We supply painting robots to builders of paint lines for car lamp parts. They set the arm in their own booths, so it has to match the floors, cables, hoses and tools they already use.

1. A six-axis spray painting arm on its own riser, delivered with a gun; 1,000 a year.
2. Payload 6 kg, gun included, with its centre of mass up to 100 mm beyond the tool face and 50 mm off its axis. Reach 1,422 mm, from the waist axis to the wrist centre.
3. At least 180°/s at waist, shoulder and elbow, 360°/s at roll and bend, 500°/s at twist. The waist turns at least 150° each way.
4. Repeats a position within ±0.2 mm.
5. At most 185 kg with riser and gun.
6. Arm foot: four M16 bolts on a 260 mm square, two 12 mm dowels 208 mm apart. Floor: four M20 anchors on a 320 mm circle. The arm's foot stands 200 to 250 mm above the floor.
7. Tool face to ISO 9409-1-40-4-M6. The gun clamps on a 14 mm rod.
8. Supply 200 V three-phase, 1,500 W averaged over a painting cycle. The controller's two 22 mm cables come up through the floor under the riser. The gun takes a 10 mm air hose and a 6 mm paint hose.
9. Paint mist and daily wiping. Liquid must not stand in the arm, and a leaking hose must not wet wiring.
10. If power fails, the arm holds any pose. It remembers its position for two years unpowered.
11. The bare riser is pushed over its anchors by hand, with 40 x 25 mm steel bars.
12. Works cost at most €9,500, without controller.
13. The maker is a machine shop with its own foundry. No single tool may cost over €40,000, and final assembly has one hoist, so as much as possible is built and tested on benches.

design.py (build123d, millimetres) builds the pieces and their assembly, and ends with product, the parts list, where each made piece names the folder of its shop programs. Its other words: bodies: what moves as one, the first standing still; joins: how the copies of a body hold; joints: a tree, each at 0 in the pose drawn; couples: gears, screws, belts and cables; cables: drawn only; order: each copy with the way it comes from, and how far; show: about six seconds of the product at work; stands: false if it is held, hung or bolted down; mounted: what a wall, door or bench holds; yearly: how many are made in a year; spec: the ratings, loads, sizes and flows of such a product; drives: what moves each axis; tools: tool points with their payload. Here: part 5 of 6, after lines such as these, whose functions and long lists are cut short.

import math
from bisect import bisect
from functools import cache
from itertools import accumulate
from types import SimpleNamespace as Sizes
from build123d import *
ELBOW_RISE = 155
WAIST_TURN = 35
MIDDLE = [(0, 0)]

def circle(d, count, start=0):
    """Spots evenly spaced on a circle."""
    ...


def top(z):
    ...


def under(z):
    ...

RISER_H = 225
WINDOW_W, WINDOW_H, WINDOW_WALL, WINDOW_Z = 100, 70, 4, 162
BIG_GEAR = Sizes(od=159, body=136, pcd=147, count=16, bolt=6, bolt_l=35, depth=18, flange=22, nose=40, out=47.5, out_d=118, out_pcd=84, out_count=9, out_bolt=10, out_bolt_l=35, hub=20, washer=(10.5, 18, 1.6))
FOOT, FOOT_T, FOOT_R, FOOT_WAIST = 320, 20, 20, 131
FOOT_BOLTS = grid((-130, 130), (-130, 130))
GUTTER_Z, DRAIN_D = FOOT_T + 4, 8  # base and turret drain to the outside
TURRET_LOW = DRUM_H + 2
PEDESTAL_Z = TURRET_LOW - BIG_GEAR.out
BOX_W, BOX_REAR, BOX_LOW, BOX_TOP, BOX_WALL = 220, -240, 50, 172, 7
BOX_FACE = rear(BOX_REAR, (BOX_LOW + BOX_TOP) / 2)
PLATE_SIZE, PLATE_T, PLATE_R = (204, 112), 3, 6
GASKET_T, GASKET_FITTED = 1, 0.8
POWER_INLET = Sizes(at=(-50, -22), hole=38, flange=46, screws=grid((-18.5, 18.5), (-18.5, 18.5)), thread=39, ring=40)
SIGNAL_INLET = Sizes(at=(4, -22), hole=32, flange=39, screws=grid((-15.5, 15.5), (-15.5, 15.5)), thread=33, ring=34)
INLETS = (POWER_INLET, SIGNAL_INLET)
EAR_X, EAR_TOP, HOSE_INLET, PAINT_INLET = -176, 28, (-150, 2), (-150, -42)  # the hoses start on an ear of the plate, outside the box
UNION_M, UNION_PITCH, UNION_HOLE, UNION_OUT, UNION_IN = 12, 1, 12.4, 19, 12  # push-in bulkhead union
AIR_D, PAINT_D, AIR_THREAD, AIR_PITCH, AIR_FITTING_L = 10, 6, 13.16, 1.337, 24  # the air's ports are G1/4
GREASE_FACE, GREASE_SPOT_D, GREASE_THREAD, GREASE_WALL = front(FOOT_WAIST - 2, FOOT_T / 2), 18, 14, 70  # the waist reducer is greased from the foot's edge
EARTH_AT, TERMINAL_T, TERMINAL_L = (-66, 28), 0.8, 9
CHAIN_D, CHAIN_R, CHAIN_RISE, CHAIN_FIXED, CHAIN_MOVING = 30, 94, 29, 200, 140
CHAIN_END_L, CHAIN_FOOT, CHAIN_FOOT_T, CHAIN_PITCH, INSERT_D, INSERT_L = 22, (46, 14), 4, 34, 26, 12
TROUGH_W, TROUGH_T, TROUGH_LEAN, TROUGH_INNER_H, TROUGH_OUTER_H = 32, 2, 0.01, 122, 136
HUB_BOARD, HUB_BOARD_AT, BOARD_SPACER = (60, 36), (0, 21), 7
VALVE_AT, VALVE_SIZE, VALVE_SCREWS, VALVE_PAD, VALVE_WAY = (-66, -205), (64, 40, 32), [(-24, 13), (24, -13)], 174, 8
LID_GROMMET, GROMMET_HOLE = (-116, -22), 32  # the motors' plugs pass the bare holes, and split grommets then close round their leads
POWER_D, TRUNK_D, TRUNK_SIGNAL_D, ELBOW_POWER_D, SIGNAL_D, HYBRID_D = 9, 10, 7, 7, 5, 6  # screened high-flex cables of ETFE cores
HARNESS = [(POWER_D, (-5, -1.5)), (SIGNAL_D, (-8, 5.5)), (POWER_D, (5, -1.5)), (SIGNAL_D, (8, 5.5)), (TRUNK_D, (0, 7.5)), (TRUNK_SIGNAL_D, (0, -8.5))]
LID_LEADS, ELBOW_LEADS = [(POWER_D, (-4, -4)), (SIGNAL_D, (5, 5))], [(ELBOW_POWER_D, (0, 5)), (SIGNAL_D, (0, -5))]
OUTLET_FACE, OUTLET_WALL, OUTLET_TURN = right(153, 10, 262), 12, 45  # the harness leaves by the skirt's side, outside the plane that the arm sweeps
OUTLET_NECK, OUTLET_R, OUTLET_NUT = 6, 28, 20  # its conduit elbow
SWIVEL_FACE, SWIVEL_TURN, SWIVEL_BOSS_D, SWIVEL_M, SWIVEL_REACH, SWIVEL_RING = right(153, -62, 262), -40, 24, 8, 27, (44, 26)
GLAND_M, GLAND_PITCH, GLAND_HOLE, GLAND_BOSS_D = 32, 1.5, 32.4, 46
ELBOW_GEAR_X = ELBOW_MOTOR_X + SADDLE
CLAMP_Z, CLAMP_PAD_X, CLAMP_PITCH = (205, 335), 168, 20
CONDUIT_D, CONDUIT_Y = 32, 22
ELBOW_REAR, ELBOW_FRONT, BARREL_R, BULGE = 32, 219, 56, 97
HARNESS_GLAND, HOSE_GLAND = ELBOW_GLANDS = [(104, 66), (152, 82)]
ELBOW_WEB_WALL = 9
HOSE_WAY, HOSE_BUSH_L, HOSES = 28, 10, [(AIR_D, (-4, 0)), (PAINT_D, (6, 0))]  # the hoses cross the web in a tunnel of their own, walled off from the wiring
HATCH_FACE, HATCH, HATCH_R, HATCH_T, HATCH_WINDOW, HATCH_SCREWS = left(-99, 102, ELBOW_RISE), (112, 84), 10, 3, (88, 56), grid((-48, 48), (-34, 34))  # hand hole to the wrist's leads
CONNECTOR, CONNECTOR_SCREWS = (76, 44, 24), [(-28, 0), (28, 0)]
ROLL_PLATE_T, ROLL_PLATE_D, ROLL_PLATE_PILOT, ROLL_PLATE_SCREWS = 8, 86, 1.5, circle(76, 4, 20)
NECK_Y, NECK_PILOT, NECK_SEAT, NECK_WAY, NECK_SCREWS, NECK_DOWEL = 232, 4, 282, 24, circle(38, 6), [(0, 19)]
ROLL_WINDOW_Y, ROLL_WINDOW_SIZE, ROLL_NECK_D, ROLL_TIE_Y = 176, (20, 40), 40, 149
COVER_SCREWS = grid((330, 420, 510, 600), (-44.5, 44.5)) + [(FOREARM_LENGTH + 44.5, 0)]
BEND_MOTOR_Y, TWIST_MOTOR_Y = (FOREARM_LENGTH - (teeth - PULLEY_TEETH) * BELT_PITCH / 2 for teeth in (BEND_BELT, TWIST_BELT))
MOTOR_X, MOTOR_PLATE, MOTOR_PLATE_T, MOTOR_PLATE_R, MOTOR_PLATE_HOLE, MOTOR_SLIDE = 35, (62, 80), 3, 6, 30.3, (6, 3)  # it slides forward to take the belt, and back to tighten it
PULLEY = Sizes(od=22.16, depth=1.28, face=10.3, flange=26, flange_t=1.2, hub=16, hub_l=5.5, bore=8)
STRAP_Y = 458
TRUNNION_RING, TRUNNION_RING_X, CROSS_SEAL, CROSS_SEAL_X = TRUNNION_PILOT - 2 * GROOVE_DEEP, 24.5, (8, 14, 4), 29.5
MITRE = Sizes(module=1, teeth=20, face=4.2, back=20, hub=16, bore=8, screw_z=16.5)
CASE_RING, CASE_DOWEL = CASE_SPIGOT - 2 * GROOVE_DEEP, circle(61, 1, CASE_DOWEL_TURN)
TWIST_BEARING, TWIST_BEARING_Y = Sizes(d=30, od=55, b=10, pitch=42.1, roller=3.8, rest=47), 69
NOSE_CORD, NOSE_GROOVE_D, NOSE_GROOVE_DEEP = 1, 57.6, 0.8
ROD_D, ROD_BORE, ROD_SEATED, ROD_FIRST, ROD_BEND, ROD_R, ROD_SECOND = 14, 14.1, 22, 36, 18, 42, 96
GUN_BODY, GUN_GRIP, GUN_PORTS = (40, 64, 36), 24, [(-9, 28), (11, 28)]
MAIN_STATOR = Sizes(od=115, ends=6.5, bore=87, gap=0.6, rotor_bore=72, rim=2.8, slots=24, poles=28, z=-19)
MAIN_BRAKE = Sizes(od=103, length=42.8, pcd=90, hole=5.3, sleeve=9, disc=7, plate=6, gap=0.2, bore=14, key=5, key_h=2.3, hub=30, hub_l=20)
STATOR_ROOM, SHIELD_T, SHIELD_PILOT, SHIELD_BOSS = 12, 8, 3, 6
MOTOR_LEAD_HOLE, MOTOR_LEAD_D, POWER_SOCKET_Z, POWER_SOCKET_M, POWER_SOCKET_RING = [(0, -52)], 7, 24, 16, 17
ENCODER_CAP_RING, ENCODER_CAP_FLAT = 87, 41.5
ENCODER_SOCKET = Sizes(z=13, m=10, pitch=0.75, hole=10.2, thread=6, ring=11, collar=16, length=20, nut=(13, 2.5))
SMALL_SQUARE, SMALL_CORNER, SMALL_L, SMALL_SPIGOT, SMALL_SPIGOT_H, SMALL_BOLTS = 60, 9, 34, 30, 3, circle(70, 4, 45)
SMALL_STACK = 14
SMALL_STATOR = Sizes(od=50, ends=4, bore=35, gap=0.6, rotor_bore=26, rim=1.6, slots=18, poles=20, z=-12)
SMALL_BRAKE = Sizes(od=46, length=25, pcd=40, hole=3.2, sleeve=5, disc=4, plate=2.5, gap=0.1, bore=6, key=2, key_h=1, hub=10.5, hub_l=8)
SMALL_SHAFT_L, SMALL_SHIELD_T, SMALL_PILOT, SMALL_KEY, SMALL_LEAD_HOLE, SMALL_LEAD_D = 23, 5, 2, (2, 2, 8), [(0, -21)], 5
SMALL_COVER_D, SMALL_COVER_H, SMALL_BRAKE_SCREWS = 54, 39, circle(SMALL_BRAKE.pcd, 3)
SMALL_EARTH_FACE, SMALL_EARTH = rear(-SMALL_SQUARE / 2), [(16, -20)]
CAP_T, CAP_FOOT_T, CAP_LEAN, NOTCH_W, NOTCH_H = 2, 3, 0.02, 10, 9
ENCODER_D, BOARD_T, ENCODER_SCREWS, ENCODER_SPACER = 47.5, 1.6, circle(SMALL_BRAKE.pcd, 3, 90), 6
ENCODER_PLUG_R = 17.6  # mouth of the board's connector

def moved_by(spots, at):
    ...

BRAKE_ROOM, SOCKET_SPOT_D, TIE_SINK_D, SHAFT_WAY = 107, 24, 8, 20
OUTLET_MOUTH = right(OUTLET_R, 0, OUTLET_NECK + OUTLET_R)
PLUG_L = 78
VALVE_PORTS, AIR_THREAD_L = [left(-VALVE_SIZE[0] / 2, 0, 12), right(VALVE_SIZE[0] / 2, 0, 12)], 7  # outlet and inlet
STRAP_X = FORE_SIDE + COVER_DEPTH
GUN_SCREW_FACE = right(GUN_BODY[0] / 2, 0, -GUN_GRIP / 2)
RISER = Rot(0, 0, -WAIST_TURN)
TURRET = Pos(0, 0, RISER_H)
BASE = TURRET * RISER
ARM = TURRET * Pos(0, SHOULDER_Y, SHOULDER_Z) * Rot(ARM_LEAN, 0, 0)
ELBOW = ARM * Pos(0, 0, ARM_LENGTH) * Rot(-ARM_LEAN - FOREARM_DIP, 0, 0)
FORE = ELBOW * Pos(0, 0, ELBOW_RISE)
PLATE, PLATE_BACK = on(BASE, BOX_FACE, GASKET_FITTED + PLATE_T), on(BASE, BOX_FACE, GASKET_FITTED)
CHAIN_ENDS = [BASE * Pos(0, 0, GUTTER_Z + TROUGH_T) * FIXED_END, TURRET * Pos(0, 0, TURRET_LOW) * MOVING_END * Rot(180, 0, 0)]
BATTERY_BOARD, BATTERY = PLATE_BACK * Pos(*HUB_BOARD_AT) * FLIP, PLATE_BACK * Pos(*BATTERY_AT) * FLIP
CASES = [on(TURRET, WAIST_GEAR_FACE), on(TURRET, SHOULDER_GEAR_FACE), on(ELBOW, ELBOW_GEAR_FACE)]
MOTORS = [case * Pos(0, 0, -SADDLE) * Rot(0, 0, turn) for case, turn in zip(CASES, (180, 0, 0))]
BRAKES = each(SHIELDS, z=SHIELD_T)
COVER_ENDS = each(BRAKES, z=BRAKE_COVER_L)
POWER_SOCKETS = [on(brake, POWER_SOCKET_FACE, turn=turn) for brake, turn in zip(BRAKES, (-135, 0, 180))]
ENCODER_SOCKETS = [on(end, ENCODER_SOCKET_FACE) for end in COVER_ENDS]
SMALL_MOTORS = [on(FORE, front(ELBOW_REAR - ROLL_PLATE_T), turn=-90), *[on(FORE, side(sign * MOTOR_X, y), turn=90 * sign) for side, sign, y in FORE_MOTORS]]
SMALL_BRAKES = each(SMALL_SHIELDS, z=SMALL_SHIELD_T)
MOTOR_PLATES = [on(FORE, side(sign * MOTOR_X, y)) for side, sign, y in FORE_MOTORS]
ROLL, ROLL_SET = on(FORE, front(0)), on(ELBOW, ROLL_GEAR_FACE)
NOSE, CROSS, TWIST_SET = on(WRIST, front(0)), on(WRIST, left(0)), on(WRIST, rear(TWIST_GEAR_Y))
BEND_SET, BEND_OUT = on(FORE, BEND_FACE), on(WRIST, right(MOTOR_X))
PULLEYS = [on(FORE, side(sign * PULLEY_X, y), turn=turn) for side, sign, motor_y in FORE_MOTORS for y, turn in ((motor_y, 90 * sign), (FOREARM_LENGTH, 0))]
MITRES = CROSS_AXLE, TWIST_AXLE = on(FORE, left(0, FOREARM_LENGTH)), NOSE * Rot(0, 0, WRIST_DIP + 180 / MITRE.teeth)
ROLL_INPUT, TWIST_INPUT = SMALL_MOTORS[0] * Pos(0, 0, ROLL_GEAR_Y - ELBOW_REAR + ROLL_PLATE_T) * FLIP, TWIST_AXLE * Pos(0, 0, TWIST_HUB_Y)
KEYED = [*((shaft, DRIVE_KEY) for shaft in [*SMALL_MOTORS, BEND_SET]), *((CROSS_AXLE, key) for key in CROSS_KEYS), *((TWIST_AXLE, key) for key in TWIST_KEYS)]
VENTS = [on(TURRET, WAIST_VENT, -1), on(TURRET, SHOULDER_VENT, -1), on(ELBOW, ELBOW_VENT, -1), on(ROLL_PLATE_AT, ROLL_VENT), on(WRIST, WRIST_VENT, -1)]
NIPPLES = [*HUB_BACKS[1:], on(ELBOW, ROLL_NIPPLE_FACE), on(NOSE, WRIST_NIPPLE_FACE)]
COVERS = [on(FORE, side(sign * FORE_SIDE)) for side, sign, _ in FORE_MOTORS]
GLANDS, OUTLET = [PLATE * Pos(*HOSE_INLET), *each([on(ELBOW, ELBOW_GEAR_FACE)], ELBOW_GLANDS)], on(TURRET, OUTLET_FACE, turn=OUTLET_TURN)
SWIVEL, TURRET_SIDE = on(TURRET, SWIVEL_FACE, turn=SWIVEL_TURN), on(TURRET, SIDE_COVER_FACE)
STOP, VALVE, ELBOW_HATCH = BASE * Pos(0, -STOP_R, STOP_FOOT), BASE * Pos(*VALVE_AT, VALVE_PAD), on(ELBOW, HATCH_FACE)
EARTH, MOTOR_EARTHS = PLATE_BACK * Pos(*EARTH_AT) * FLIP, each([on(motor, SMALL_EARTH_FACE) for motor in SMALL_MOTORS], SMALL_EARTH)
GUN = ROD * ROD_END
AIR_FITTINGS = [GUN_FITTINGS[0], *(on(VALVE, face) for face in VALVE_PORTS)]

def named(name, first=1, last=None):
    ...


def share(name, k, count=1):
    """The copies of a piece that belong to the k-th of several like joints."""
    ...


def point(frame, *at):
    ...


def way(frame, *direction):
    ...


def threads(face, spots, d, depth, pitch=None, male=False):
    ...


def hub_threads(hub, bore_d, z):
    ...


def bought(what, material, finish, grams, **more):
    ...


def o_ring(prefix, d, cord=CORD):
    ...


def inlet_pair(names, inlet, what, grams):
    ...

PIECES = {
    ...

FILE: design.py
    "Nose seal": bought("radial shaft seal 35 x 45 x 4, form A", "rubber FKM", "black rubber", 4), "Cross seal": bought("radial shaft seal 8 x 14 x 4, form A", "rubber FKM", "black rubber", 0.7),
    **o_ring("Nose", TWIST_BEARING.od, NOSE_CORD), **o_ring("Twist case", CASE_RING), **o_ring("Trunnion", TRUNNION_RING), **o_ring("Encoder cap", ENCODER_CAP_RING), **o_ring("Encoder socket", ENCODER_SOCKET.ring),
    **o_ring("Power socket", POWER_SOCKET_RING), **o_ring("Power receptacle", POWER_INLET.ring), **o_ring("Receptacle", SIGNAL_INLET.ring),
    "Shaft key": bought("parallel key DIN 6885 A 6 x 6 x 25", "steel C45", "steel", 7), "Brake key": bought("parallel key DIN 6885 A 5 x 5 x 16", "steel C45", "steel", 3),
    **{name: bought("parallel key DIN 6885 A 2 x 2 x 8", "steel C45", "steel", 0.3) for name in ("Wrist brake key", "Hub key")}, "Bevel shim": bought("shim ring 8 x 10.5 x 1", "spring steel", "steel", 0.3),
    "Board spacer": bought("spacer sleeve 3.2 x 6 x 7", "brass C360", "nickel", 1), "Encoder spacer": bought("spacer sleeve 3.2 x 6 x 6", "brass C360", "nickel", 1), "Clamp spacer": bought("spacer sleeve 5.3 x 9 x 32", "mild steel S235", "zinc steel", 10),
    "Pulley": bought("timing pulley HTD 3M, 24 teeth, 9 mm belt, bore 8 with keyway, short hub", "aluminium 6061", "aluminium", 13, threads=hub_threads(PULLEY.hub, PULLEY.bore, PULLEY.hub_l / 2)),
    "Bend belt": bought("timing belt round-tooth 3 mm, 9 wide, endless, 420 long, 140 teeth", "rubber", "black rubber", 8, flexible=True),
    "Twist belt": bought("timing belt round-tooth 3 mm, 9 wide, endless, 600 long, 200 teeth", "rubber", "black rubber", 12, flexible=True),
    "Mitre gear": bought("mitre gear, module 1, 20 teeth, hardened, bore 8 with keyway", "steel C45", "blackened steel", 17, threads=hub_threads(MITRE.hub, MITRE.bore, MITRE.screw_z)),
    "Grease nipple": bought("grease nipple DIN 71412 A M6", "steel", "zinc steel", 3, threads=threads(top(0), MIDDLE, 6, 5.5, male=True)),
    "Hose fitting": bought("push-in fitting M6, 6 mm hose", "stainless steel 316", "steel", 8, threads=threads(top(0), MIDDLE, 6, 5, male=True)),
    "Hose union": bought("push-in bulkhead union M12 x 1, 6 mm hose", "stainless steel 316", "steel", 18, threads=threads(top(0), MIDDLE, UNION_M, UNION_IN - 2, UNION_PITCH, male=True)),
    "Union nut": bought("lock nut M12 x 1", "stainless steel 316", "steel", 4, threads=threads(top(4), MIDDLE, UNION_M, 4, UNION_PITCH)),
    "Waist nipple": bought("bulkhead grease nipple DIN 71412 A, M12 x 1, with socket for a 6 mm tube", "steel", "zinc steel", 14, threads=threads(top(0), MIDDLE, UNION_M, UNION_IN - 2, UNION_PITCH, male=True)),
    "Air fitting": bought("push-in pneumatic fitting G1/4, 10 mm tube, straight, 10 bar", "brass", "nickel", 28, threads=threads(top(0), MIDDLE, AIR_THREAD, AIR_THREAD_L, AIR_PITCH, male=True)),
    "Carrier washer": bought("hardened small washer 10.5 x 18 x 1.6", "steel C45", "blackened steel", 2), "Elbow carrier washer": bought("hardened small washer 8.4 x 15 x 1.6", "steel C45", "blackened steel", 1.5),
    "Wave washer": bought("bearing preload wave washer 33 x 39 x 0.4, free height 3", "spring steel", "blackened steel", 1),
    "Wrist wave washer": bought("bearing preload wave washer 10.6 x 12.8 x 0.15, free height 1.5", "spring steel", "blackened steel", 0.1),
    "Earth nut": {"bought": "ISO4032 M5"}, "Earth terminal": bought("toothed crimp ring terminal M5", "copper", "tin", 0.6), "Wrist earth terminal": bought("toothed crimp ring terminal M3", "copper", "tin", 0.25),
    "Lead bush": bought("insulating bush 5.6 x 7 x 11", "PA6", "white plastic", 0.2), "Wrist lead bush": bought("insulating bush 4 x 5 x 7", "PA6", "white plastic", 0.1),
    "Harness bush": bought("flanged rubber cable bush, oblong hole 28 x 56, 17 long", "rubber NBR", "black rubber", 5), "Window bush": bought("flanged rubber cable bush, oblong hole 20 x 40, wall 8", "rubber NBR", "black rubber", 2),
    "Hose bush": bought("split rubber bush, hole 28, for hoses of 10 and 6", "rubber NBR", "black rubber", 7), "Lead tie": bought("cable tie 5 x 200", "PA6", "white plastic", 1, flexible=True),
    "Conduit elbow": bought("corrugated conduit elbow 90 degrees, divisible, swivel thread M32 x 1.5", "PA6", "black plastic", 48, threads=threads(top(0), MIDDLE, GLAND_M, 10, GLAND_PITCH, male=True)),
    "Conduit holder": bought("corrugated conduit holder 32, hinged ring on a swivel, steel stud M8", "PA6", "black plastic", 35, threads=threads(top(0), MIDDLE, SWIVEL_M, OUTLET_WALL, male=True)),
    "Elbow connector": bought("modular connector frame with keyed plug-in inserts 16 x 16 and cable clamps, 6 contacts 16 A and 48 contacts 5 A, 250 V", "PA6", "black plastic", 90, threads=threads(top(0), CONNECTOR_SCREWS, 4, 9)),
    "Chain bracket": bought("end bracket of a ball-jointed cable chain, size 30, with strain relief", "PA6", "black plastic", 14),
    "Chain insert": bought("split rubber strain relief insert 26, for cables of 10, 9, 9, 7, 5 and 5", "rubber NBR", "black rubber", 4),
    "Conduit gland": bought("corrugated conduit fitting M32 x 1.5", "PA6", "black plastic", 22, threads=threads(top(0), MIDDLE, GLAND_M, 10, GLAND_PITCH, male=True)),
    "Gland nut": bought("lock nut M32 x 1.5", "brass", "nickel", 13, threads=threads(top(5), MIDDLE, GLAND_M, 5, GLAND_PITCH)),
    "Lid grommet": bought("split rubber grommet, hole 32, wall 3, for cables of 9 and 5", "rubber NBR", "black rubber", 7), "Elbow grommet": bought("split rubber grommet, hole 32, wall 9, for cables of 7 and 5", "rubber NBR", "black rubber", 13),
    "Bulkhead plug": bought("blind rubber grommet, hole 50", "rubber", "black rubber", 14), "Hose strap": bought("cable tie 5 x 500", "PA6", "white plastic", 3, flexible=True),
    **inlet_pair(("Power receptacle", "Power plug"), POWER_INLET, "shell 25, key N, 10 contacts 23 A and 22 contacts 7.5 A, 250 V", (95, 170)),
    **inlet_pair(("Receptacle", "Supply plug"), SIGNAL_INLET, "shell 22, key W, 37 contacts 7.5 A, 50 V", (70, 130)),
    "Power socket": bought("angled motor power socket with keyed plug, IP67, M16, 6 contacts, 20 A 300 V", "zinc", "black plastic", 75, threads=threads(top(0), MIDDLE, POWER_SOCKET_M, 7, 1.5, male=True)),
    "Encoder socket": bought("keyed encoder bulkhead socket with plug, IP67, M10 x 0.75, 6 contacts", "PA6", "black plastic", 5, threads=threads(top(0), MIDDLE, ENCODER_SOCKET.m, ENCODER_SOCKET.thread, ENCODER_SOCKET.pitch, male=True)),
    "Encoder socket nut": bought("lock nut M10 x 0.75", "brass", "nickel", 1.5, threads=threads(top(ENCODER_SOCKET.nut[1]), MIDDLE, ENCODER_SOCKET.m, ENCODER_SOCKET.nut[1], ENCODER_SOCKET.pitch)),
    "Wrist motor socket": bought("keyed hybrid motor socket with plug, 12 contacts, 3 A 250 V", "PA6", "black plastic", 4),
    "Battery": bought("encoder backup battery pack, lithium 3.6 V 8 Ah, with fuse and plug", "lithium cells in a case", "white plastic", 85),
    "Gun valve": bought("3/2 solenoid air valve, pilot-operated, G1/4, 900 l/min, 24 V 2 W", "aluminium", "aluminium", 160, threads=[t for face in VALVE_PORTS for t in threads(face, MIDDLE, AIR_THREAD, AIR_THREAD_L + 3, AIR_PITCH)]),
    "Spray gun": bought("automatic air spray gun, 1.0 mm nozzle, one G1/4 air port for piston and atomiser, 14 mm rod mount", "aluminium", "#4fa3b8 paint", 460,
                        threads=threads(GUN_SCREW_FACE, MIDDLE, 6, (GUN_BODY[0] - ROD_D) / 2) + threads(under(-GUN_GRIP), GUN_PORTS[:1], AIR_THREAD, AIR_THREAD_L + 3, AIR_PITCH) + threads(under(-GUN_GRIP), GUN_PORTS[1:], 6, 7)),
}


def put(names, frame, travel, direction=(0, 0, 1), **more):
    return {"put": [names] if isinstance(names, str) else names, "from": way(frame, *direction), "travel": travel, **more}


def group(name, first, *rest):
    return {"group": name, "steps": [{"put": [first] if isinstance(first, str) else first}, *rest]}


def rings(name, k=0):
    return share(f"{name} inner", k) + share(f"{name} outer", k)


def set_steps(name, k, frame):
    a, b = share(name, k, 2)
    return [put(a, frame, 10, (1, 0, 0)), put(b, frame, 10, (0, -1, 0))]


DOWN, ACROSS = (0, 0, -1), (0, 1, 0)


def key_step(k):
    return put(share("Hub key", k), KEYED[k][0], 6, ACROSS)


def chain_end(k, travel):
    return [put(f"@chain end {k + 1}", CHAIN_ENDS[k], travel), put(share("Chain screw", k, 2), CHAIN_ENDS[k], travel + 20)]


def main_motor(k):
    """The copies of a main motor that stand and that turn, its joins, and the steps that build it."""
    one, at = lambda name, count=1: share(name, k, count), MOTORS[k]
    sized = lambda name: f"Long {name.lower()}-1" if k == 1 else f"{name}-{k // 2 + 1}"
    housing, shaft, stator, windings, rotor = map(sized, ("Motor housing", "Motor shaft", "Stator", "Windings", "Rotor"))
    hubs, gear = one("Rotor hub") + named("Rotor hub", 4) * (k == 1), "Elbow reducer input gear-1" if k == 2 else f"Reducer input gear-{k + 1}"
    stands = [housing, stator, windings, *(c for name in ("Front bearing outer", "Rear bearing outer", "Wave washer", "Motor seal", "End shield", "Lead bush", "Brake plate", "Brake coil", "Brake cover", "Encoder board") for c in one(name)),
              *(c for name in ("Power socket", "Encoder socket", "Encoder cap") for c in one(name) + one(f"{name} O-ring")), *one("Encoder socket nut"),
              *(c for name in ("Brake screw", "Encoder spacer", "Encoder screw", "Encoder cap screw") for c in one(name, 3)), *one("Tie screw", 4), *one("Motor bolt", 4)]
    turns = [shaft, rotor, gear, *hubs, *(c for name in ("Front bearing inner", "Rear bearing inner", "Brake key", "Brake disc", "Magnet holder", "Encoder magnet", "Shaft key", "Input gear screw") for c in one(name))]
    joins = [[stator, housing, "glue"], [*one("Motor seal"), housing, "press"], [*one("Lead bush"), *one("End shield"), "press"], *[[rotor, hub, "glue"] for hub in hubs],
             [*one("Magnet holder"), shaft, "glue"], [*one("Encoder magnet"), *one("Magnet holder"), "glue"], *[[c, shaft, "press"] for c in hubs + one("Front bearing inner") + one("Rear bearing inner")]]
    build = [group(f"rotor {k + 1}", shaft, *[put(hub, at, 130, DOWN) for hub in hubs], put(rotor, at, 130, DOWN), put(rings("Front bearing", k), at, 70), put(rings("Rear bearing", k), at, 90, DOWN)),
             group(f"power socket {k + 1}", one("Power socket"), put(one("Power socket O-ring"), POWER_SOCKETS[k], 12, DOWN)),
             group(f"encoder socket {k + 1}", one("Encoder socket"), put(one("Encoder socket O-ring"), ENCODER_SOCKETS[k], 10, DOWN)),
             group(f"encoder cap {k + 1}", one("Encoder cap"), put(f"@encoder socket {k + 1}", ENCODER_SOCKETS[k], 15), put(one("Encoder cap O-ring"), at, 10),
                   {"put": one("Encoder socket nut"), "path": [way(ENCODER_SOCKETS[k], 0, 0, -10), way(at, 0, 0, 30)]}),
             group(f"motor {k + 1}", housing, put([stator, windings], at, 90, DOWN), put(f"@rotor {k + 1}", at, 150, DOWN), put(one("Motor seal"), at, 50), put(one("Wave washer"), at, 90, DOWN), put(one("End shield"), at, 90, DOWN), put(one("Lead bush"), at, 15, DOWN), put(one("Brake key"), at, 10, ACROSS),
                   put(one("Brake disc") + one("Brake plate") + one("Brake coil"), at, 70, DOWN), put(one("Brake screw", 3), at, 60, DOWN), put(one("Brake cover"), at, 70, DOWN), put(one("Tie screw", 4), at, 80, DOWN),
                   put(f"@power socket {k + 1}", POWER_SOCKETS[k], 20), put(one("Magnet holder"), at, 15, DOWN), put(one("Encoder magnet"), at, 10, DOWN), put(one("Encoder spacer", 3), at, 10, DOWN), put(one("Encoder board"), at, 10, DOWN), put(one("Encoder screw", 3), at, 20, DOWN),
                   put(f"@encoder cap {k + 1}", at, 30, DOWN), put(one("Encoder cap screw", 3), at, 30, DOWN), put(one("Shaft key"), at, 10, ACROSS), put(gear, at, 50), put(one("Input gear screw"), at, 70))]
    return Sizes(stands=stands, turns=turns, joins=joins, build=build, by=[stator, rotor], gear=gear, fit=[put(f"@motor {k + 1}", at, 260 if k == 0 else 130, DOWN), put(one("Motor bolt", 4), at, 160, DOWN)])


def wrist_motor(k, *mounting):
    one, at = lambda name, count=1: share(name, k, count), SMALL_MOTORS[k]
    (housing,), (shaft,), magnet, spacers, board = one("Wrist motor housing"), one("Wrist motor shaft"), share("Encoder magnet", k + 3), share("Encoder spacer", k + 3, 3), share("Encoder board", k + 3)
    stands = [housing, *spacers, *board, *share("Encoder screw", k + 3, 3), *one("Wrist brake screw", 3), *one("Wrist tie screw", 4), *one("Wrist cover screw", 2),
              *(c for name in ("stator", "windings", "front bearing outer", "bore clip", "rear bearing outer", "wave washer", "motor shield", "lead bush", "earth terminal", "earth screw", "brake plate", "brake coil", "motor socket", "motor cover") for c in one(f"Wrist {name}"))]
    holder = share("Magnet holder", k + 3)
    turns = [shaft, *holder, *magnet, *one("Hub key"), *(c for name in ("rotor", "front bearing inner", "shaft clip", "rear bearing inner", "brake key", "brake disc") for c in one(f"Wrist {name}"))]
    joins = [[*one("Wrist stator"), housing, "glue"], [*one("Wrist rotor"), shaft, "glue"], [*holder, shaft, "glue"], [*magnet, *holder, "glue"], [*one("Wrist lead bush"), *one("Wrist motor shield"), "press"],
             *[[c, shaft, "press"] for c in one("Wrist front bearing inner") + one("Wrist rear bearing inner")]]
    build = [group(f"rotor {k + 4}", shaft, put(one("Wrist rotor"), at, 60), put(rings("Wrist rear bearing", k), at, 40, DOWN)),
             group(f"motor {k + 4}", housing, put(rings("Wrist front bearing", k), at, 45, DOWN), put(one("Wrist bore clip"), at, 40, DOWN), put(one("Wrist stator") + one("Wrist windings"), at, 40, DOWN),
                   put(f"@rotor {k + 4}", at, 70, DOWN), put(one("Wrist shaft clip"), at, 30), put(one("Wrist wave washer"), at, 40, DOWN), put(one("Wrist motor shield"), at, 40, DOWN), put(one("Wrist tie screw", 4), at, 20, DOWN),
                   put(one("Wrist lead bush"), at, 10, DOWN), put(one("Wrist brake key"), at, 6, ACROSS),
                   put(one("Wrist brake disc") + one("Wrist brake plate") + one("Wrist brake coil"), at, 35, DOWN), put(one("Wrist brake screw", 3), at, 40, DOWN),
                   put(holder, at, 15, DOWN), put(magnet, at, 10, DOWN), put(spacers, at, 10, DOWN), put(board, at, 10, DOWN), put(share("Encoder screw", k + 3, 3), at, 20, DOWN),
                   put(one("Wrist motor socket"), at, 20, (0, -1, 0)), put(one("Wrist motor cover"), at, 45, DOWN), put(one("Wrist cover screw", 2), at, 50, DOWN),
                   put(one("Wrist earth terminal"), MOTOR_EARTHS[k], 12), put(one("Wrist earth screw"), MOTOR_EARTHS[k], 12), *mounting)]
    return Sizes(stands=stands, turns=turns, joins=joins, build=build, by=one("Wrist stator") + one("Wrist rotor"))


def belt_motor(k):
    at = MOTOR_PLATES[k]
    return wrist_motor(k + 1, put(share("Motor plate", k), at, 30), put(share("Wrist motor screw", k, 4), at, 30), key_step(k + 1), put(share("Pulley", 2 * k), at, 30), *set_steps("Pulley set screw", 2 * k, PULLEYS[2 * k]))


M1, M2, M3 = map(main_motor, range(3))
M4 = wrist_motor(0, put("@roll motor plate", ROLL, 30), put(named("Roll motor screw", 1, 4), ROLL, 30), key_step(0), put("Roll wave generator-1", ROLL, 30), *set_steps("Roll set screw", 0, ROLL_INPUT))
M5, M6 = map(belt_motor, range(2))


def pulley(k):
    return share("Pulley", k) + share("Pulley set screw", k, 2)


def mitre(k):
    return share("Mitre gear", k) + share("Mitre set screw", k, 2) + share("Bevel shim", k) + share("Bevel bearing inner", k, 2)


BODIES = {
    "base": ["Base-1"],
    "turret": ["Turret-1", "Harness lid-1", *named("Lid screw", 1, 5), "Lid grommet-1", "Harness bush-1", "Chain bracket-2", "Chain insert-2", *named("Chain screw", 3, 4),
               "Side cover-1", *named("Side cover screw", 1, 4), "Deck screw-1", "Conduit holder-1",
               "Conduit elbow-1", *named("Vent screw", 1, 2), *named("Reducer case", 1, 2), *named("Reducer O-ring", 1, 2), *named("Case screw", 1, 32), *M1.stands, *M2.stands],
    "lower arm": ["Lower arm-1", "Reducer carrier-2", *share("Carrier screw", 1, 9), "Elbow reducer carrier-1", *named("Elbow carrier screw", 1, 9), *named("Grease nipple", 1, 2),
                  *share("Carrier washer", 1, 9), *named("Elbow carrier washer", 1, 9),
                  *named("Clamp spacer", 1, 4), *named("Conduit clamp", 1, 2), *named("Clamp screw", 1, 4)],
    "elbow housing": ["Elbow housing-1", "Elbow cover-1", *named("Elbow cover screw", 1, 4), "Elbow grommet-1", "Hose bush-1", *named("Conduit gland", 2, 3), "Elbow reducer case-1", "Elbow reducer O-ring-1",
                      "Elbow hatch-1", "Elbow connector-1", *named("Hatch screw", 1, 6), "Grease nipple-3", *named("Vent screw", 3, 4), "Input seal-1", "Tail seal-1", "Tail bearing outer-1",
                      *named("Elbow case screw", 1, 16), "Roll motor plate-1", *named("Roll motor screw", 1, 4), *named("Roll plate screw", 1, 4), "Roll circular spline-1", *named("Roll spline screw", 1, 12),
                      "Roll bearing outer-1", "Roll ring-1", "Roll seal-1", *named("Roll ring screw", 1, 8), *M3.stands, *M4.stands],
    "forearm": ["Forearm-1", "Roll shaft-1", "Roll flexspline-1", *named("Roll cup screw", 1, 6), "Roll bearing inner-1", "Roll sleeve-1", *named("Neck screw", 1, 6), "Bulkhead plug-1", *named("Motor plate", 1, 2),
                *named("Wrist motor screw", 1, 8), *named("Tension screw", 1, 8), "Bend belt-1", "Twist belt-1", *named("Fork cover", 1, 2), *named("Fork cover screw", 1, 2 * len(COVER_SCREWS)), "Hose strap-1",
                "Tail bearing inner-1", "Window bush-1", "Lead tie-1", "Link dowel-1", "Bend reducer case-1", *named("Bend case screw", 1, 8), "Cheek bearing outer-1", *M5.stands, *M6.stands],
    "wrist": ["Wrist housing-1", "Bend reducer output-1", *named("Bend output screw", 1, 6), "Trunnion-1", "Trunnion O-ring-1", "Cross seal-1", *named("Trunnion screw", 1, 4), "Cheek bearing inner-1", *named("Bevel bearing outer", 1, 4), "Twist sleeve-1",
              "Twist circular spline-1", *named("Twist spline screw", 1, 6), "Twist case-1", "Twist case O-ring-1", *named("Twist case screw", 1, 4), "Twist bearing outer-1",
              "Nose ring-1", "Nose O-ring-1", "Nose seal-1", *named("Nose screw", 1, 4), *named("Link dowel", 2, 4), "Grease nipple-4", "Vent screw-5"],
    "flange": ["Tool flange-1", "Twist flexspline-1", *named("Twist cup screw", 1, 6), "Twist spacer-1", "Twist bearing inner-1", "Flange dowel-1", "Gun holder-1", *named("Holder screw", 1, 4), "Gun rod-1", "Spray gun-1", "Air fitting-1", "Hose fitting-1", *named("Rod set screw", 1, 2)],
    "waist rotor": M1.turns, "shoulder rotor": M2.turns, "elbow rotor": M3.turns,
    "roll rotor": [*M4.turns, "Roll wave generator-1", *named("Roll set screw", 1, 2)],
    "bend rotor": M5.turns + pulley(0), "bend input": ["Bend reducer input-1", "Hub key-4", *pulley(1)],
    "twist rotor": M6.turns + pulley(2), "cross shaft": ["Cross shaft-1", *named("Hub key", 5, 6), *pulley(3), *mitre(0)],
    "twist input": ["Twist shaft-1", *named("Hub key", 7, 8), "Twist wave generator-1", *named("Twist set screw", 1, 2), *mitre(1)],
}


def hinge(name, parent, child, frame, direction=(0, 0, 1), travel=None, posed=0):
    return {"name": name, "type": "hinge", "on": parent, "moves": child, "at": point(frame, 0, 0, 0), "axis": way(frame, *direction), **({"range": [end - posed for end in travel]} if travel else {})}


def geared(follower, driver, ratio, *between):
    return {"follows": follower, "drive": driver, "ratio": ratio, "between": list(between), "unit": True}


X = (1, 0, 0)
# Bedded on liquid gasket: the main motors' flanges, end shields and brake covers, the reducers' output faces, the roll motor's plate, the elbow's cover and hatch, and the fork covers.
# Thread locker seals the tapped holes that run through a wall
ORDER = [
    group("roll motor plate", "Roll motor plate-1", put("Input seal-1", ROLL, 10), put("Vent screw-4", VENTS[3], 12)),
    *M1.build, *M2.build, *M3.build, *M4.build, *M5.build, *M6.build,
    group("waist reducer", ["Reducer case-1", "Reducer carrier-1"], put("Reducer O-ring-1", CASES[0], 20, DOWN)),
    group("shoulder reducer", ["Reducer case-2", "Reducer carrier-2"], put("Reducer O-ring-2", CASES[1], 20, DOWN)),
    group("elbow reducer", ["Elbow reducer case-1", "Elbow reducer carrier-1"], put("Elbow reducer O-ring-1", CASES[2], 20, DOWN)),
    *[group(f"chain end {k + 1}", share("Chain bracket", k), put(share("Chain insert", k), end, 20, X)) for k, end in enumerate(CHAIN_ENDS)],
    *[group(name.lower(), f"{name}-1", put(f"{name} O-ring-1", PLATE, 25, DOWN)) for name in ("Power receptacle", "Receptacle")],
    group("lid", "Harness lid-1", put("Lid grommet-1", TURRET, 12)),
    group("turret", "Turret-1", put("Harness bush-1", CASES[0], 25), put("Conduit elbow-1", OUTLET, 20), put("Conduit holder-1", SWIVEL, 20), put("Deck screw-1", TURRET, 15),
          put("Vent screw-1", VENTS[0], 15), put("Vent screw-2", VENTS[1], 15),
          put("@waist reducer", CASES[0], 40), put(share("Case screw", 0, 16), CASES[0], 60), put("@shoulder reducer", CASES[1], 160), put(share("Case screw", 1, 16), CASES[1], 140), *chain_end(1, 30)),
    group("connector plate", "Connector plate-1", put("@power receptacle", PLATE, 30), put("@receptacle", PLATE, 30), put(named("Receptacle screw", 1, 8), PLATE, 30), put(["Conduit gland-1", "Hose union-1", "Earth screw-1"], PLATE, 30),
          put(["Gland nut-1", "Union nut-1", "Earth terminal-1"], BATTERY, 30), put("Earth nut-1", BATTERY, 30),
          put(named("Board spacer", 1, 4), BATTERY, 20), put("Battery board-1", BATTERY, 20), put(named("Board screw", 1, 4), BATTERY, 20), put("Battery-1", BATTERY, 20), put(named("Battery screw", 1, 2), BATTERY, 60)),
    group("roll shaft", "Roll shaft-1", put("Link dowel-1", ROLL, 15), put("Window bush-1", ROLL, 15, (-1, 0, 0)), put(rings("Roll bearing"), ROLL, 40), put("Roll sleeve-1", ROLL, 30)),
    group("hatch", "Elbow hatch-1", put("Elbow connector-1", ELBOW_HATCH, 10, DOWN), put(named("Hatch screw", 5, 6), ELBOW_HATCH, 15)),
    group("wrist housing", "Wrist housing-1", put(named("Link dowel", 2, 3), BEND_OUT, 20), put("Link dowel-4", NOSE, 15), put("Vent screw-5", VENTS[4], 15)),
    group("valve", "Gun valve-1", put("Air fitting-2", AIR_FITTINGS[1], 12), put("Air fitting-3", AIR_FITTINGS[2], 12)),
    group("roll ring", "Roll ring-1", put("Roll seal-1", ROLL, 15)),
    group("elbow housing", "Elbow housing-1", put("@elbow reducer", CASES[2], 40), put(named("Elbow case screw", 1, 16), CASES[2], 60), put(named("Conduit gland", 2, 3), CASES[2], 30), put(["Elbow grommet-1", "Hose bush-1"], ELBOW_HATCH, 120),
          put("Vent screw-3", VENTS[2], 15), put("Grease nipple-3", NIPPLES[2], 12), put("Tail seal-1", ROLL_SET, 150), put("@roll shaft", ROLL, 200), put("@roll ring", ROLL, 30), put(named("Roll ring screw", 1, 8), ROLL, 30),
          put(rings("Tail bearing"), ROLL_SET, 150), put("Roll flexspline-1", ROLL_SET, 150), put(named("Roll cup screw", 1, 6), ROLL_SET, 150), put("Roll circular spline-1", ROLL_SET, 130), put(named("Roll spline screw", 1, 12), ROLL_SET, 130),
          put("@motor 4", ROLL_SET, 130), put(named("Roll plate screw", 1, 4), ROLL_SET, 130), put("Elbow cover-1", ROLL_SET, 130), put(named("Elbow cover screw", 1, 4), ROLL_SET, 130)),
    group("bend reducer", ["Bend reducer case-1", "Bend reducer output-1", "Bend reducer input-1"], key_step(3), put("Pulley-2", BEND_SET, 30), *set_steps("Pulley set screw", 1, PULLEYS[1])),
    group("trunnion", "Trunnion-1", put(rings("Cheek bearing"), CROSS, 30, DOWN), put("Trunnion O-ring-1", CROSS, 10, DOWN), put("Cross seal-1", CROSS, 15),
          put(rings("Bevel bearing", 0), CROSS, 15, DOWN), put(rings("Bevel bearing", 1), CROSS, 15), put("Cross shaft-1", CROSS, 45),
          put("Bevel shim-1", CROSS, 20, DOWN), key_step(4), put("Mitre gear-1", CROSS, 20, DOWN), *set_steps("Mitre set screw", 0, CROSS_AXLE), key_step(5), put("Pulley-4", CROSS, 30), *set_steps("Pulley set screw", 3, PULLEYS[3])),
    group("twist shaft", "Twist shaft-1", key_step(7), put("Twist wave generator-1", NOSE, 20), *set_steps("Twist set screw", 0, TWIST_INPUT)),
    group("twist sleeve", "Twist sleeve-1", put(rings("Bevel bearing", 2), NOSE, 15, DOWN), put(rings("Bevel bearing", 3), NOSE, 20), put("@twist shaft", NOSE, 45),
          put("Bevel shim-2", NOSE, 20, DOWN), key_step(6), put("Mitre gear-2", NOSE, 20, DOWN), *set_steps("Mitre set screw", 1, TWIST_AXLE)),
    group("nose ring", "Nose ring-1", put("Nose seal-1", TWIST_SET, 10), put("Nose O-ring-1", TWIST_SET, 10)),
    group("twist case", "Twist case-1", put("Twist case O-ring-1", TWIST_SET, 15), put("Grease nipple-4", NIPPLES[3], 12)),
    group("twist cartridge", "Tool flange-1", put("@nose ring", TWIST_SET, 15), put(rings("Twist bearing"), TWIST_SET, 15), put("Twist spacer-1", TWIST_SET, 15), put("Twist flexspline-1", TWIST_SET, 15),
          put(named("Twist cup screw", 1, 6), TWIST_SET, 45), put("@twist case", TWIST_SET, 45), put(named("Nose screw", 1, 4), NOSE, 25),
          put("Twist circular spline-1", TWIST_SET, 15), put("@twist sleeve", TWIST_SET, 20), put(named("Twist spline screw", 1, 6), TWIST_SET, 50)),
    group("gun holder", "Gun holder-1", put("Flange dowel-1", NOSE, 15, DOWN)),
    group("gun", "Gun rod-1", put("Spray gun-1", GUN, 40), put("Rod set screw-2", GUN, 25, X), put(["Air fitting-1", "Hose fitting-1"], GUN, 15, DOWN)),
    group("robot", "Base-1", put("Chain trough-1", BASE, 160), *chain_end(0, 160), put("Waist nipple-1", BASE, 30, ACROSS),
          put("Stop pin-1", BASE, 90), put("Stop screw-1", BASE, 90, DOWN),
          # the chain is snapped into its upper bracket while the turret hangs over the base
          put("@turret", TURRET, 80), put(share("Carrier washer", 0, 9), CASES[0], 130), put(share("Carrier screw", 0, 9), CASES[0], 160), put("Hose fitting-2", CASES[0], 130), *M1.fit, *M2.fit,
          put("Lower arm-1", CASES[1], 150), put(share("Carrier washer", 1, 9), CASES[1], 70), put(share("Carrier screw", 1, 9), CASES[1], 90), put("Grease nipple-1", CASES[1], 70),
          put("@elbow housing", CASES[2], 80, DOWN), put(named("Elbow carrier washer", 1, 9), CASES[2], 50), put(named("Elbow carrier screw", 1, 9), CASES[2], 70), put("Grease nipple-2", CASES[2], 50), *M3.fit,
          put("Forearm-1", ROLL, 30), {"put": named("Neck screw", 1, 6), "path": [way(ROLL, 0, 0, 65), way(FORE, 100, 0, 0)]}, put("Bulkhead plug-1", ROLL, 180),
          put("@wrist housing", NOSE, 120), put("@bend reducer", BEND_SET, 50), put(named("Bend case screw", 1, 8), BEND_SET, 30), put(named("Bend output screw", 1, 6), CROSS, 90),
          put("@twist cartridge", NOSE, 60), put(named("Twist case screw", 1, 4), NOSE, 50),
          put("@trunnion", CROSS, 60), put(named("Trunnion screw", 1, 4), CROSS, 40),
          put("@motor 5", MOTOR_PLATES[0], 110), put(share("Tension screw", 0, 4), MOTOR_PLATES[0], 30), put("@motor 6", MOTOR_PLATES[1], 110), put(share("Tension screw", 1, 4), MOTOR_PLATES[1], 30),
          # the endless belts are slipped on with the motors slid forward, and tightened by sliding them back
          {"put": ["Bend belt-1"], "in_place": "wound"}, {"put": ["Twist belt-1"], "in_place": "wound"},
          *[step for k, at in enumerate(COVERS) for step in (put(share("Fork cover", k), at, 30), put(share("Fork cover screw", k, len(COVER_SCREWS)), at, 30))],
          # the wrist's leads are wound round the roll shaft and tied to it through the hatch
          {"put": ["Lead tie-1"], "in_place": "tied"}, put("@hatch", ELBOW_HATCH, 40), put(named("Hatch screw", 1, 4), ELBOW_HATCH, 15),
          put("Side cover-1", TURRET_SIDE, 15), put(named("Side cover screw", 1, 4), TURRET_SIDE, 20),
          put("@lid", TURRET, 20), put(named("Lid screw", 1, 5), TURRET, 25), put("Plate gasket-1", PLATE, 10), put("@connector plate", PLATE, 70), put(named("Plate screw", 1, 6), PLATE, 25),
          put(named("Clamp spacer", 1, 4), ARM, 20, X), put(named("Conduit clamp", 1, 2), ARM, 30, X), put(named("Clamp screw", 1, 4), ARM, 60, X)),
    {"put": ["Riser foot-1"]}, put("Riser tube-1", RISER, 20), put("Riser collar-1", RISER, 220), put(named("Riser socket", 1, 4), RISER, 60), put("Window frame-1", RISER, 40, (0, -1, 0)), put("Riser plate-1", RISER, 20),
    put(named("Base dowel", 1, 2), RISER, 30), put("@robot", RISER, 40),
    *[{"put": share(name, k), "path": [[0, 0, 50], way(RISER, 2 * x, 0, 0)]} for k, (x, _) in enumerate(FOOT_BOLTS) for name in ("Base washer", "Base bolt")],
    put("@valve", RISER, 8), put(named("Valve screw", 1, 2), RISER, 40), put(["Power plug-1", "Supply plug-1"], PLATE, 30),
    put("@gun holder", NOSE, 20), put(named("Holder screw", 1, 4), NOSE, 40), put("@gun", NOSE, 30), put("Rod set screw-1", NOSE, 20, X), {"put": ["Hose strap-1"], "in_place": "tied"},
]


def cable(d, *runs, bend=3.4, finish="black rubber"):
    """A cable laid from corner to corner through runs of (body, frame, corners), and bent at each with a radius of up to bend diameters."""
    marks = [(name, (frame * Pos(*corner)).position) for name, frame, corners in runs for corner in corners]
    legs = [b - a for (_, a), (_, b) in zip(marks, marks[1:])]
    slopes = [0, *(math.tan(math.radians(u.get_angle(v)) / 2) for u, v in zip(legs, legs[1:])), 0]
    room = [leg.length / max(a + b, 0.001) for leg, a, b in zip(legs, slopes, slopes[1:])]
    stations = [(*marks[0], legs[0])]
    for k, (name, corner) in enumerate(marks[1:-1], 1):
        r, u, v = min(bend * d, room[k - 1], room[k]), legs[k - 1].normalized(), legs[k].normalized()
        crown = [(name, corner + (v - u).normalized() * r * (math.hypot(1, slopes[k]) - 1), u + v)] if slopes[k] > 0.5 else []
        stations += [(name, corner - u * r * slopes[k], u), *crown, (name, corner + v * r * slopes[k], v)]
    stations.append((*marks[-1], legs[-1]))
    stations = [s for s, after in zip(stations, stations[1:]) if (after[1] - s[1]).length > 0.5] + stations[-1:]
    return {"d": d, "finish": finish, "through": [[name, list(at), list(heading.normalized())] for name, at, heading in stations]}


def polar(r, angle, z):
    return r * math.cos(math.radians(angle)), r * math.sin(math.radians(angle)), z


PLUG_Z = BOX_FACE.origin.Z + POWER_INLET.at[1]
PLATE_Y = BOX_REAR - GASKET_FITTED
PLUG_BACK, PLUG_END = PLATE_Y - PLATE_T + 16, PLATE_Y - PLATE_T - PLUG_L

INLET_Z, PAINT_Z = BOX_FACE.origin.Z + HOSE_INLET[1], BOX_FACE.origin.Z + PAINT_INLET[1]
CHAIN_LOW, CHAIN_HIGH = GUTTER_Z + TROUGH_T + CHAIN_D / 2, TURRET_LOW - CHAIN_RISE
CHAIN_FOLD = CHAIN_MOVING - 90 + WAIST_TURN / 2  # it moves at half the waist's speed; at -170 degrees it has nearly reached the upper bracket
SLACK_X, SLACK_Y, SLACK_Z = 87, (-205, -136), BOX_LOW + BOX_WALL + 13  # a loop on the box's floor lets the connector plate come 120 off
CONDUIT_END, CONDUIT_X = ELBOW_GEAR_X + 10, CLAMP_PAD_X + CONDUIT_D / 2
CONNECTOR_X = HATCH_FACE.origin.X + CONNECTOR[2]
COIL_R, COIL_Y, COIL_PITCH = 32, 104, 13  # 1.75 turns, which roll +-180 degrees winds down to a radius of 25 and opens to 45


def in_bracket(k, lane, level, *along):
    return [tuple(((BASE, TURRET)[k].inverse() * CHAIN_ENDS[k] * Pos(x, lane * (2 * k - 1), CHAIN_RISE - level)).position) for x in along]


def in_chain(lane=0, level=0):
    """The corners of the chain, or of a cable in it, from bracket to bracket: those on the base, and those on the turret."""
    r, fold_r, middle, mouth = CHAIN_R + lane + 1, (CHAIN_HIGH - CHAIN_LOW) / 2 + level, (CHAIN_HIGH + CHAIN_LOW) / 2, (-CHAIN_END_L / 2, -CHAIN_END_L / 2 - 8)
    fold = [(CHAIN_FOLD - math.degrees(x / CHAIN_R), middle + z) for x, z in circle(2 * fold_r / math.cos(math.pi / 12), 12, -75)[:6]]
    run = lambda end, count: [end + (fold[0][0] - end) * k / count for k in range(count)]
    lower = [polar(r, a, middle - fold_r + lift) for a, lift in zip(run(CHAIN_FIXED - 27, 7), (10, 3, 0, 0, 0, 0, 0))]
    upper = [polar(r, a - WAIST_TURN, middle + fold_r) for a in run(CHAIN_MOVING + WAIST_TURN - 27, 5)[::-1]]
    return ([*in_bracket(0, lane, level, *mouth), *lower, *(polar(r, a, z) for a, z in fold[:3])],
            [*(polar(r, a - WAIST_TURN, z) for a, z in fold[3:]), *upper, *in_bracket(1, lane, level, *mouth[::-1])])


def through_waist(k, contact, rise, top_z, *onward):
    """From a contact of its receptacle round the loop in the box, through the chain, and up into the turret."""
    (d, (lane, level)), inlet = HARNESS[k], INLETS[k % 2]
    (x, z), low, wide = moved_by([contact], (inlet.at[0], PLUG_Z))[0], SLACK_Z - level, lane * (1.6 if d == SIGNAL_D else 1)
    lead = [(x, -193 + lane, z), (x + 50, -196 + lane, low)] if inlet is POWER_INLET else [(x, SLACK_Y[0] + 6 + wide, z)]
    slack = [(SLACK_X - wide, SLACK_Y[0] + wide, low), (SLACK_X - lane, SLACK_Y[1] - lane, low), (-12 - lane / 2, SLACK_Y[1] - lane, low), polar(107 + 0.9 * lane, 247 - lane / 4, low)]
    (fixed, turning), held, (leave,) = in_chain(lane, level), in_bracket(0, lane, level, CHAIN_END_L + 2, CHAIN_END_L / 2 + 2), in_bracket(1, lane, level, CHAIN_END_L)
    return cable(d, ("base", BASE, [(x, PLUG_BACK, z), *lead, *slack, *held, *fixed]), ("turret", TURRET, [*turning, leave, (*rise, leave[2]), (*rise, top_z), *onward]), bend=12)


def out_by_the_elbow(lane):
    """A trunk's corners in the conduit elbow, in the turret's coordinates."""
    return [tuple((TURRET.inverse() * OUTLET * Pos(x, 0, z)).position) for x, z in ((lane, -48), (lane, OUTLET_NECK + OUTLET_R - lane), (OUTLET_R + 6, OUTLET_NECK + OUTLET_R - lane))]


def from_connector(d, y, z, bend_x, *onward):
    """Each lies in a bow that lets the hatch come 50 off, twice the depth of its connector."""
    return cable(d, ("elbow housing", ELBOW, [(CONNECTOR_X, y, z), (bend_x, y, z), *onward]), bend=6)


def round_roll_shaft(lane, lead_in, *onward):
    """A wrist motor's lead: from the connector in loose turns round the roll shaft, under its tie, and through its window and bore."""
    lay, side = (HYBRID_D / 2 + 0.2) * lane, -ROLL_NECK_D / 2 - HYBRID_D / 2
    fixed = [(x, COIL_Y + lay, ELBOW_RISE + z) for x, z in ((CONNECTOR_X, 15), (CONNECTOR_X + 13, 15), (-COIL_R, COIL_R))]
    turns = [(x, COIL_Y + COIL_PITCH * (k + 1) / 4 + lay, -z) for k, (x, z) in enumerate(circle(COIL_R * math.sqrt(8), 4, -45) * 2)][:6]
    inside = [(side, ROLL_TIE_Y - 7 + lay, -lay), (side, ROLL_WINDOW_Y - 7, -lay), (-2 - lay, ROLL_WINDOW_Y + 13, -lay), (-2 - lay, NECK_SEAT - 10, -lay)]
    return cable(HYBRID_D, ("elbow housing", ELBOW, fixed), ("forearm", FORE, [*turns, lead_in, *inside, *onward]), bend=6)


def gun_hose(k):
    """Through the elbow's tunnel; in a bow of 635, where roll +-180 degrees takes 500, to the strap; then in a loop that lets the wrist bend and twist."""
    (d, (dy, _)), (x, y), fitting = HOSES[k], GUN_PORTS[k], (AIR_FITTING_L, 19)[k]
    tunnel, side, z = (HOSE_GLAND[0] + dy, HOSE_GLAND[1]), -STRAP_X - d / 2 - 0.5, 8.5 * k - 3.5
    bow = [(-100 + 11 * k, 275 - 4 * k, 95), (-88 + 11 * k, 372, 218 - 4 * k), (side, 388 + 4 * k, z), (side, STRAP_Y + 24, z)]
    loop = [(-292 + 33 * k, 686 - 2 * k, -88 + 22 * k), (-76 - 4 * k, 668 + 11 * k, -20), (-24, 742 + 3 * k, -28 + 9 * k)]
    gun = [(x, -66, -118), (x, -y, -84), (x, -y, -GUN_GRIP - fitting)]
    return cable(d, ("elbow housing", ELBOW, [(CONDUIT_END, *tunnel), (-128 + 10 * k, *tunnel)]), ("forearm", FORE, bow + loop), ("flange", GUN, gun), bend=36 / d)


def up_the_arm(side):
    return [(CONDUIT_X, side * CONDUIT_Y, z) for z in (CLAMP_Z[0] - 60, CLAMP_Z[1] + 60)]


def into_elbow(k, x):
    return "elbow housing", ELBOW, [(x, *ELBOW_GLANDS[k]), (CONDUIT_END, *ELBOW_GLANDS[k])]


def motor_leads(name, k):
    """Windings and brake coil to the power socket, encoder to its own, in a loop that lets the cap come off; the leads lie flat between brake and cover."""
    r, low, high = BRAKE_ROOM / 2 - 0.2, ENCODER_SPACER - 1.5, ENCODER_SOCKET.z
    return [cable(2.5, (name, BRAKES[k], [(0, -r, -SHIELD_T - STATOR_ROOM + MAIN_STATOR.ends), (0, -r, POWER_SOCKET_Z - 12), (0, -r - 0.45, POWER_SOCKET_Z - 3)])),
            cable(1.5, (name, BRAKES[k], [(0, -MAIN_BRAKE.od / 2, MAIN_BRAKE.length - 2), (0, -r - 1, POWER_SOCKET_Z + 3)])),
            cable(3, (name, COVER_ENDS[k], [(0, -ENCODER_PLUG_R, low), (0, -30, low), (32, -20, low), (32, 12, high), (0, 12, high + 2), (0, ENCODER_SOCKET.thread - ENCODER_CAP_FLAT, high)]))]


def wrist_motor_leads(name, k):
    """Windings, brake coil, encoder and earth screw to the one socket."""
    r, board = SMALL_BRAKE.od / 2 + 0.7, SMALL_BRAKE.length + ENCODER_SPACER - 1.5
    (x, z), side, socket = SMALL_EARTH[0], -SMALL_SQUARE / 2 - 1, -SMALL_L - SMALL_SHIELD_T - NOTCH_H / 2
    return [cable(1.5, (name, SMALL_BRAKES[k], [(*SMALL_LEAD_HOLE[0], SMALL_STATOR.ends - SMALL_STATOR.z + SMALL_STACK - SMALL_L - SMALL_SHIELD_T), (*SMALL_LEAD_HOLE[0], -2), (0, 0.5 - r, 2.5)])),
            cable(1, (name, SMALL_BRAKES[k], [polar(r - 0.7, -80, 18), polar(r, -80, NOTCH_H)])),
            cable(1, (name, SMALL_BRAKES[k], [(0, -ENCODER_PLUG_R, board), (0, -r, board), (0, -r, NOTCH_H)])),
            cable(1.2, (name, SMALL_MOTORS[k], [(x, side, z - TERMINAL_L), (x, side, socket), (NOTCH_W / 2 + 2, side, socket)]), finish="green plastic")]


INLET_END, UNION_BACK = PLATE_Y - PLATE_T - 10, PLATE_Y - PLATE_T + UNION_IN
BOARD_PLUG, EARTH_Z = PLATE_Y + BOARD_SPACER + BOARD_T + 6, BOX_FACE.origin.Z + EARTH_AT[1] - TERMINAL_L
LID_POWER, LID_SIGNAL = moved_by([spot for _, spot in LID_LEADS], LID_GROMMET)
WEB_POWER, WEB_SIGNAL = [(HARNESS_GLAND[0] + y, HARNESS_GLAND[1] - z) for _, (y, z) in ELBOW_LEADS]
AIR_X, PAINT_X, AIR_Z = *(HOSE_INLET[0] + dx for _, (dx, _) in HOSES), VALVE_PAD + VALVE_PORTS[0].origin.Z
SOCKET_X, SOCKET_Y = MOTOR_X - SMALL_L - SMALL_SHIELD_T - NOTCH_H / 2 - 1, SMALL_COVER_D / 2 + 11  # of a wrist motor, across the forearm and along it
ROLL_SOCKET_Y = ELBOW_REAR - ROLL_PLATE_T - MOTOR_X + SOCKET_X
CABLES = [
    # power and encoder cables from the controller, which come up the riser and hang in two loops, one within the other
    *[cable(22, ("base", RISER, [(x, PLUG_END, RISER_H + PLUG_Z), (x, far, RISER_H + PLUG_Z), (sway, far, low), (lane, -150, WINDOW_Z), (lane, 10, WINDOW_Z), (lane, 10, 0)]), bend=5)
      for (x, _), far, sway, low, lane in zip((inlet.at for inlet in INLETS), (-450, -530), (40, 65), (215, 195), (-20, 20))],
    # the cable chain, drawn smooth
    cable(CHAIN_D, *zip(("base", "turret"), (BASE, TURRET), in_chain()), bend=4, finish="black plastic"),
    # waist motor: power and brake, encoder
    through_waist(0, (5, 4), (-94, -5), 205, (-83, -38, 222), (-52.5, -78, 267.5), (-32.5, -78, 287.5)),
    through_waist(1, (8, 0), (-91, 6), 275, (-78, -98, 278), (0, -98, 278), (0, -98, 364), (0, -61, 364)),
    # shoulder motor, over the tab of the lid
    through_waist(2, (-5, 4), (-104, -5), 215, (*LID_POWER, 298), (*LID_POWER, 401), (-126, 40, 370), (-136, 72, 372), (-136, 104, 372)),
    through_waist(3, (-8, 0), (-107, 6), 265, (*LID_SIGNAL, 316), (*LID_SIGNAL, 380), (-110, 40, 378), (-122, 66, 354), (-180.5, 110, 358), (-180.5, 150, 358), (-180.5, 150, 389)),
    # the two trunks go on to elbow and wrist, by the harness conduit; its bows of 450 at the shoulder and 470 at the elbow cover both ranges at three diameters' radius
    through_waist(4, (0, -7), (-99, 6), 260, (-82, -115, 258), (90, -112, 246), *out_by_the_elbow(-4)),
    through_waist(5, (0, 0), (-99, -14), 246, (-82, -135, 248), (90, -124, 266), *out_by_the_elbow(5.5)),
    cable(CONDUIT_D, ("turret", OUTLET * OUTLET_MOUTH.location, [(0, 0, 6), (0, 0, OUTLET_NUT + 29)]), ("lower arm", ARM, [(CONDUIT_X, 52, -41), (CONDUIT_X, 94, 64), *up_the_arm(1), (194, -56, 470), (253, 10, 628)]), into_elbow(0, 146), bend=6),
    from_connector(TRUNK_D, 128, 141, -41, (-45, 77, 124), (-23, 48, 118), (19, 64, 116), (27, 100, HARNESS_GLAND[1]), (CONDUIT_END, 100, HARNESS_GLAND[1])),
    from_connector(TRUNK_SIGNAL_D, 118, 162, -51, (-46, 60, 152), (-19, 76, 109), (39, 102, 118), (31, 109, HARNESS_GLAND[1]), (CONDUIT_END, 109, HARNESS_GLAND[1])),
    # elbow motor
    from_connector(ELBOW_POWER_D, 129, 164, -28, (-89, 67, 109), (-2, 65, 115), (39, 92, 127), (30, *WEB_POWER), (ELBOW_WEB_WALL + 2, *WEB_POWER), (-85, *WEB_POWER), (-85, WEB_POWER[0], -78), (-85, 46, -78)),
    from_connector(SIGNAL_D, 92, 167, -50, (-52, 39, 145), (-9, 77, 116), (28, 84, 114), (27, *WEB_SIGNAL), (ELBOW_WEB_WALL + 2, *WEB_SIGNAL), (-150, *WEB_SIGNAL),
                   (-172, 0, 10), (-164, 0, -84), (-129.5, 0, -84), (-129.5, 0, -61)),
    # roll, bend and twist motors: power, brake and encoder in one lead each; the first loops through the rear cover, so that it follows the hatch
    cable(HYBRID_D, ("elbow housing", ELBOW, [(x, y, ELBOW_RISE + z) for x, y, z in ((-82, HATCH_FACE.origin.Y - CONNECTOR[0] / 2, 0), (-82, 58, 0), (-56, 18, 0), (-47, 7, 38), (-63, -33, 50), (-75, ROLL_SOCKET_Y, 0), (-SOCKET_Y, ROLL_SOCKET_Y, 0))]), bend=6),
    round_roll_shaft(1, (-26, 124, -26), (4, 340, 34), (8, 390, 34), (-16, 452, 36), *[(SOCKET_X, BEND_MOTOR_Y + SOCKET_Y + y, z) for y, z in ((19, 37), (19, 0), (0, 0))]),
    round_roll_shaft(-1, (-30, 117, -22), *[(-SOCKET_X, TWIST_MOTOR_Y - SOCKET_Y - y, 0) for y in (10, 0)]),
    # inside the motors
    *[lead for k, name in enumerate(("turret", "turret", "elbow housing")) for lead in motor_leads(name, k)],
    *[lead for k, name in enumerate(("elbow housing", "forearm", "forearm")) for lead in wrist_motor_leads(name, k)],
    # two cores each: the battery's lead to its board, the board's to the encoder receptacle, and the gun valve's
    cable(3, ("base", BASE, [(72, PLATE_Y + 52, 123), (72, -174, 123), (96, -174, 132), (96, -213, 146), (42, -213, 148), (16, -212, 132), (16, BOARD_PLUG + 1, 132)])),  # to the battery's socket, a JST PH; the encoders' is an XH
    cable(3, ("base", BASE, [(-16, BOARD_PLUG, 132), (-16, -212, 132), (8, -212, 98), (8, PLUG_BACK, 98)])),
    cable(4, ("base", BASE, [(-1, PLUG_BACK, 98), (-1, -213, 98), (-60, -213, 112), (-62, -125, 108), (-92, -125, 116), (-90, VALVE_AT[1], 128), (*VALVE_AT, 136), (*VALVE_AT, VALVE_PAD)])),
    # protective earth of the castings
    cable(3, ("base", BASE, [(EARTH_AT[0], PLATE_Y + 1.7, EARTH_Z), (EARTH_AT[0], PLATE_Y + 1.7, 120), (EARTH_AT[0], -214, 120), (-58, -214, 101), (-58, PLUG_BACK, 101)]), finish="green plastic"),
    # grease, from the nipple in the foot up the pedestal to the waist reducer
    cable(6, ("base", BASE, [(0, 0, PEDESTAL_Z - BIG_GEAR.hub - 19), (0, 0, FOOT_T / 2), (0, GREASE_FACE.origin.Y - UNION_IN, FOOT_T / 2)]), bend=5),
    # Air at 4 bar through the valve leaves 3.6 bar at the gun at 270 l/min. Air and paint run in one length each to the gun, outside every room that holds wiring.
    cable(AIR_D, ("base", BASE, [(VALVE_AT[0] - VALVE_SIZE[0] / 2 - AIR_FITTING_L, VALVE_AT[1], AIR_Z), (-165, VALVE_AT[1], AIR_Z), (-165, -125, AIR_Z), (AIR_X, -125, INLET_Z), (AIR_X, INLET_END, INLET_Z)])),
    cable(PAINT_D, ("base", BASE, [(PAINT_INLET[0], UNION_BACK, PAINT_Z), (PAINT_INLET[0], -208, PAINT_Z), (PAINT_X, -208, INLET_Z), (PAINT_X, INLET_END, INLET_Z)])),
    # Their conduit has 1200 from the base to the turret's holder, where waist +170 degrees takes 1060 round box and drum at three diameters' radius,
    # and 615 on to the arm's first clamp, where shoulder -90 degrees takes 600.
    cable(CONDUIT_D, ("base", BASE, [(HOSE_INLET[0], INLET_END, INLET_Z), (HOSE_INLET[0], -306, INLET_Z), (164, -548, 200), (318, -517, 147), (227, -180, 92)]),
          ("turret", SWIVEL, [(0, y, SWIVEL_REACH) for y in (-68, 0, 90)]),
          ("lower arm", ARM, [(141, -80, -108), (265, 117, -106), (194, 39, 74), *up_the_arm(-1), (225, -101, 482), (294, 58, 635)]), into_elbow(1, 120), bend=6),
    *map(gun_hose, range(2)),
]

product = {
    "name": "Six-axis spray painting arm",
    "yearly": 1000,
    "pieces": PIECES,
    "bodies": BODIES,
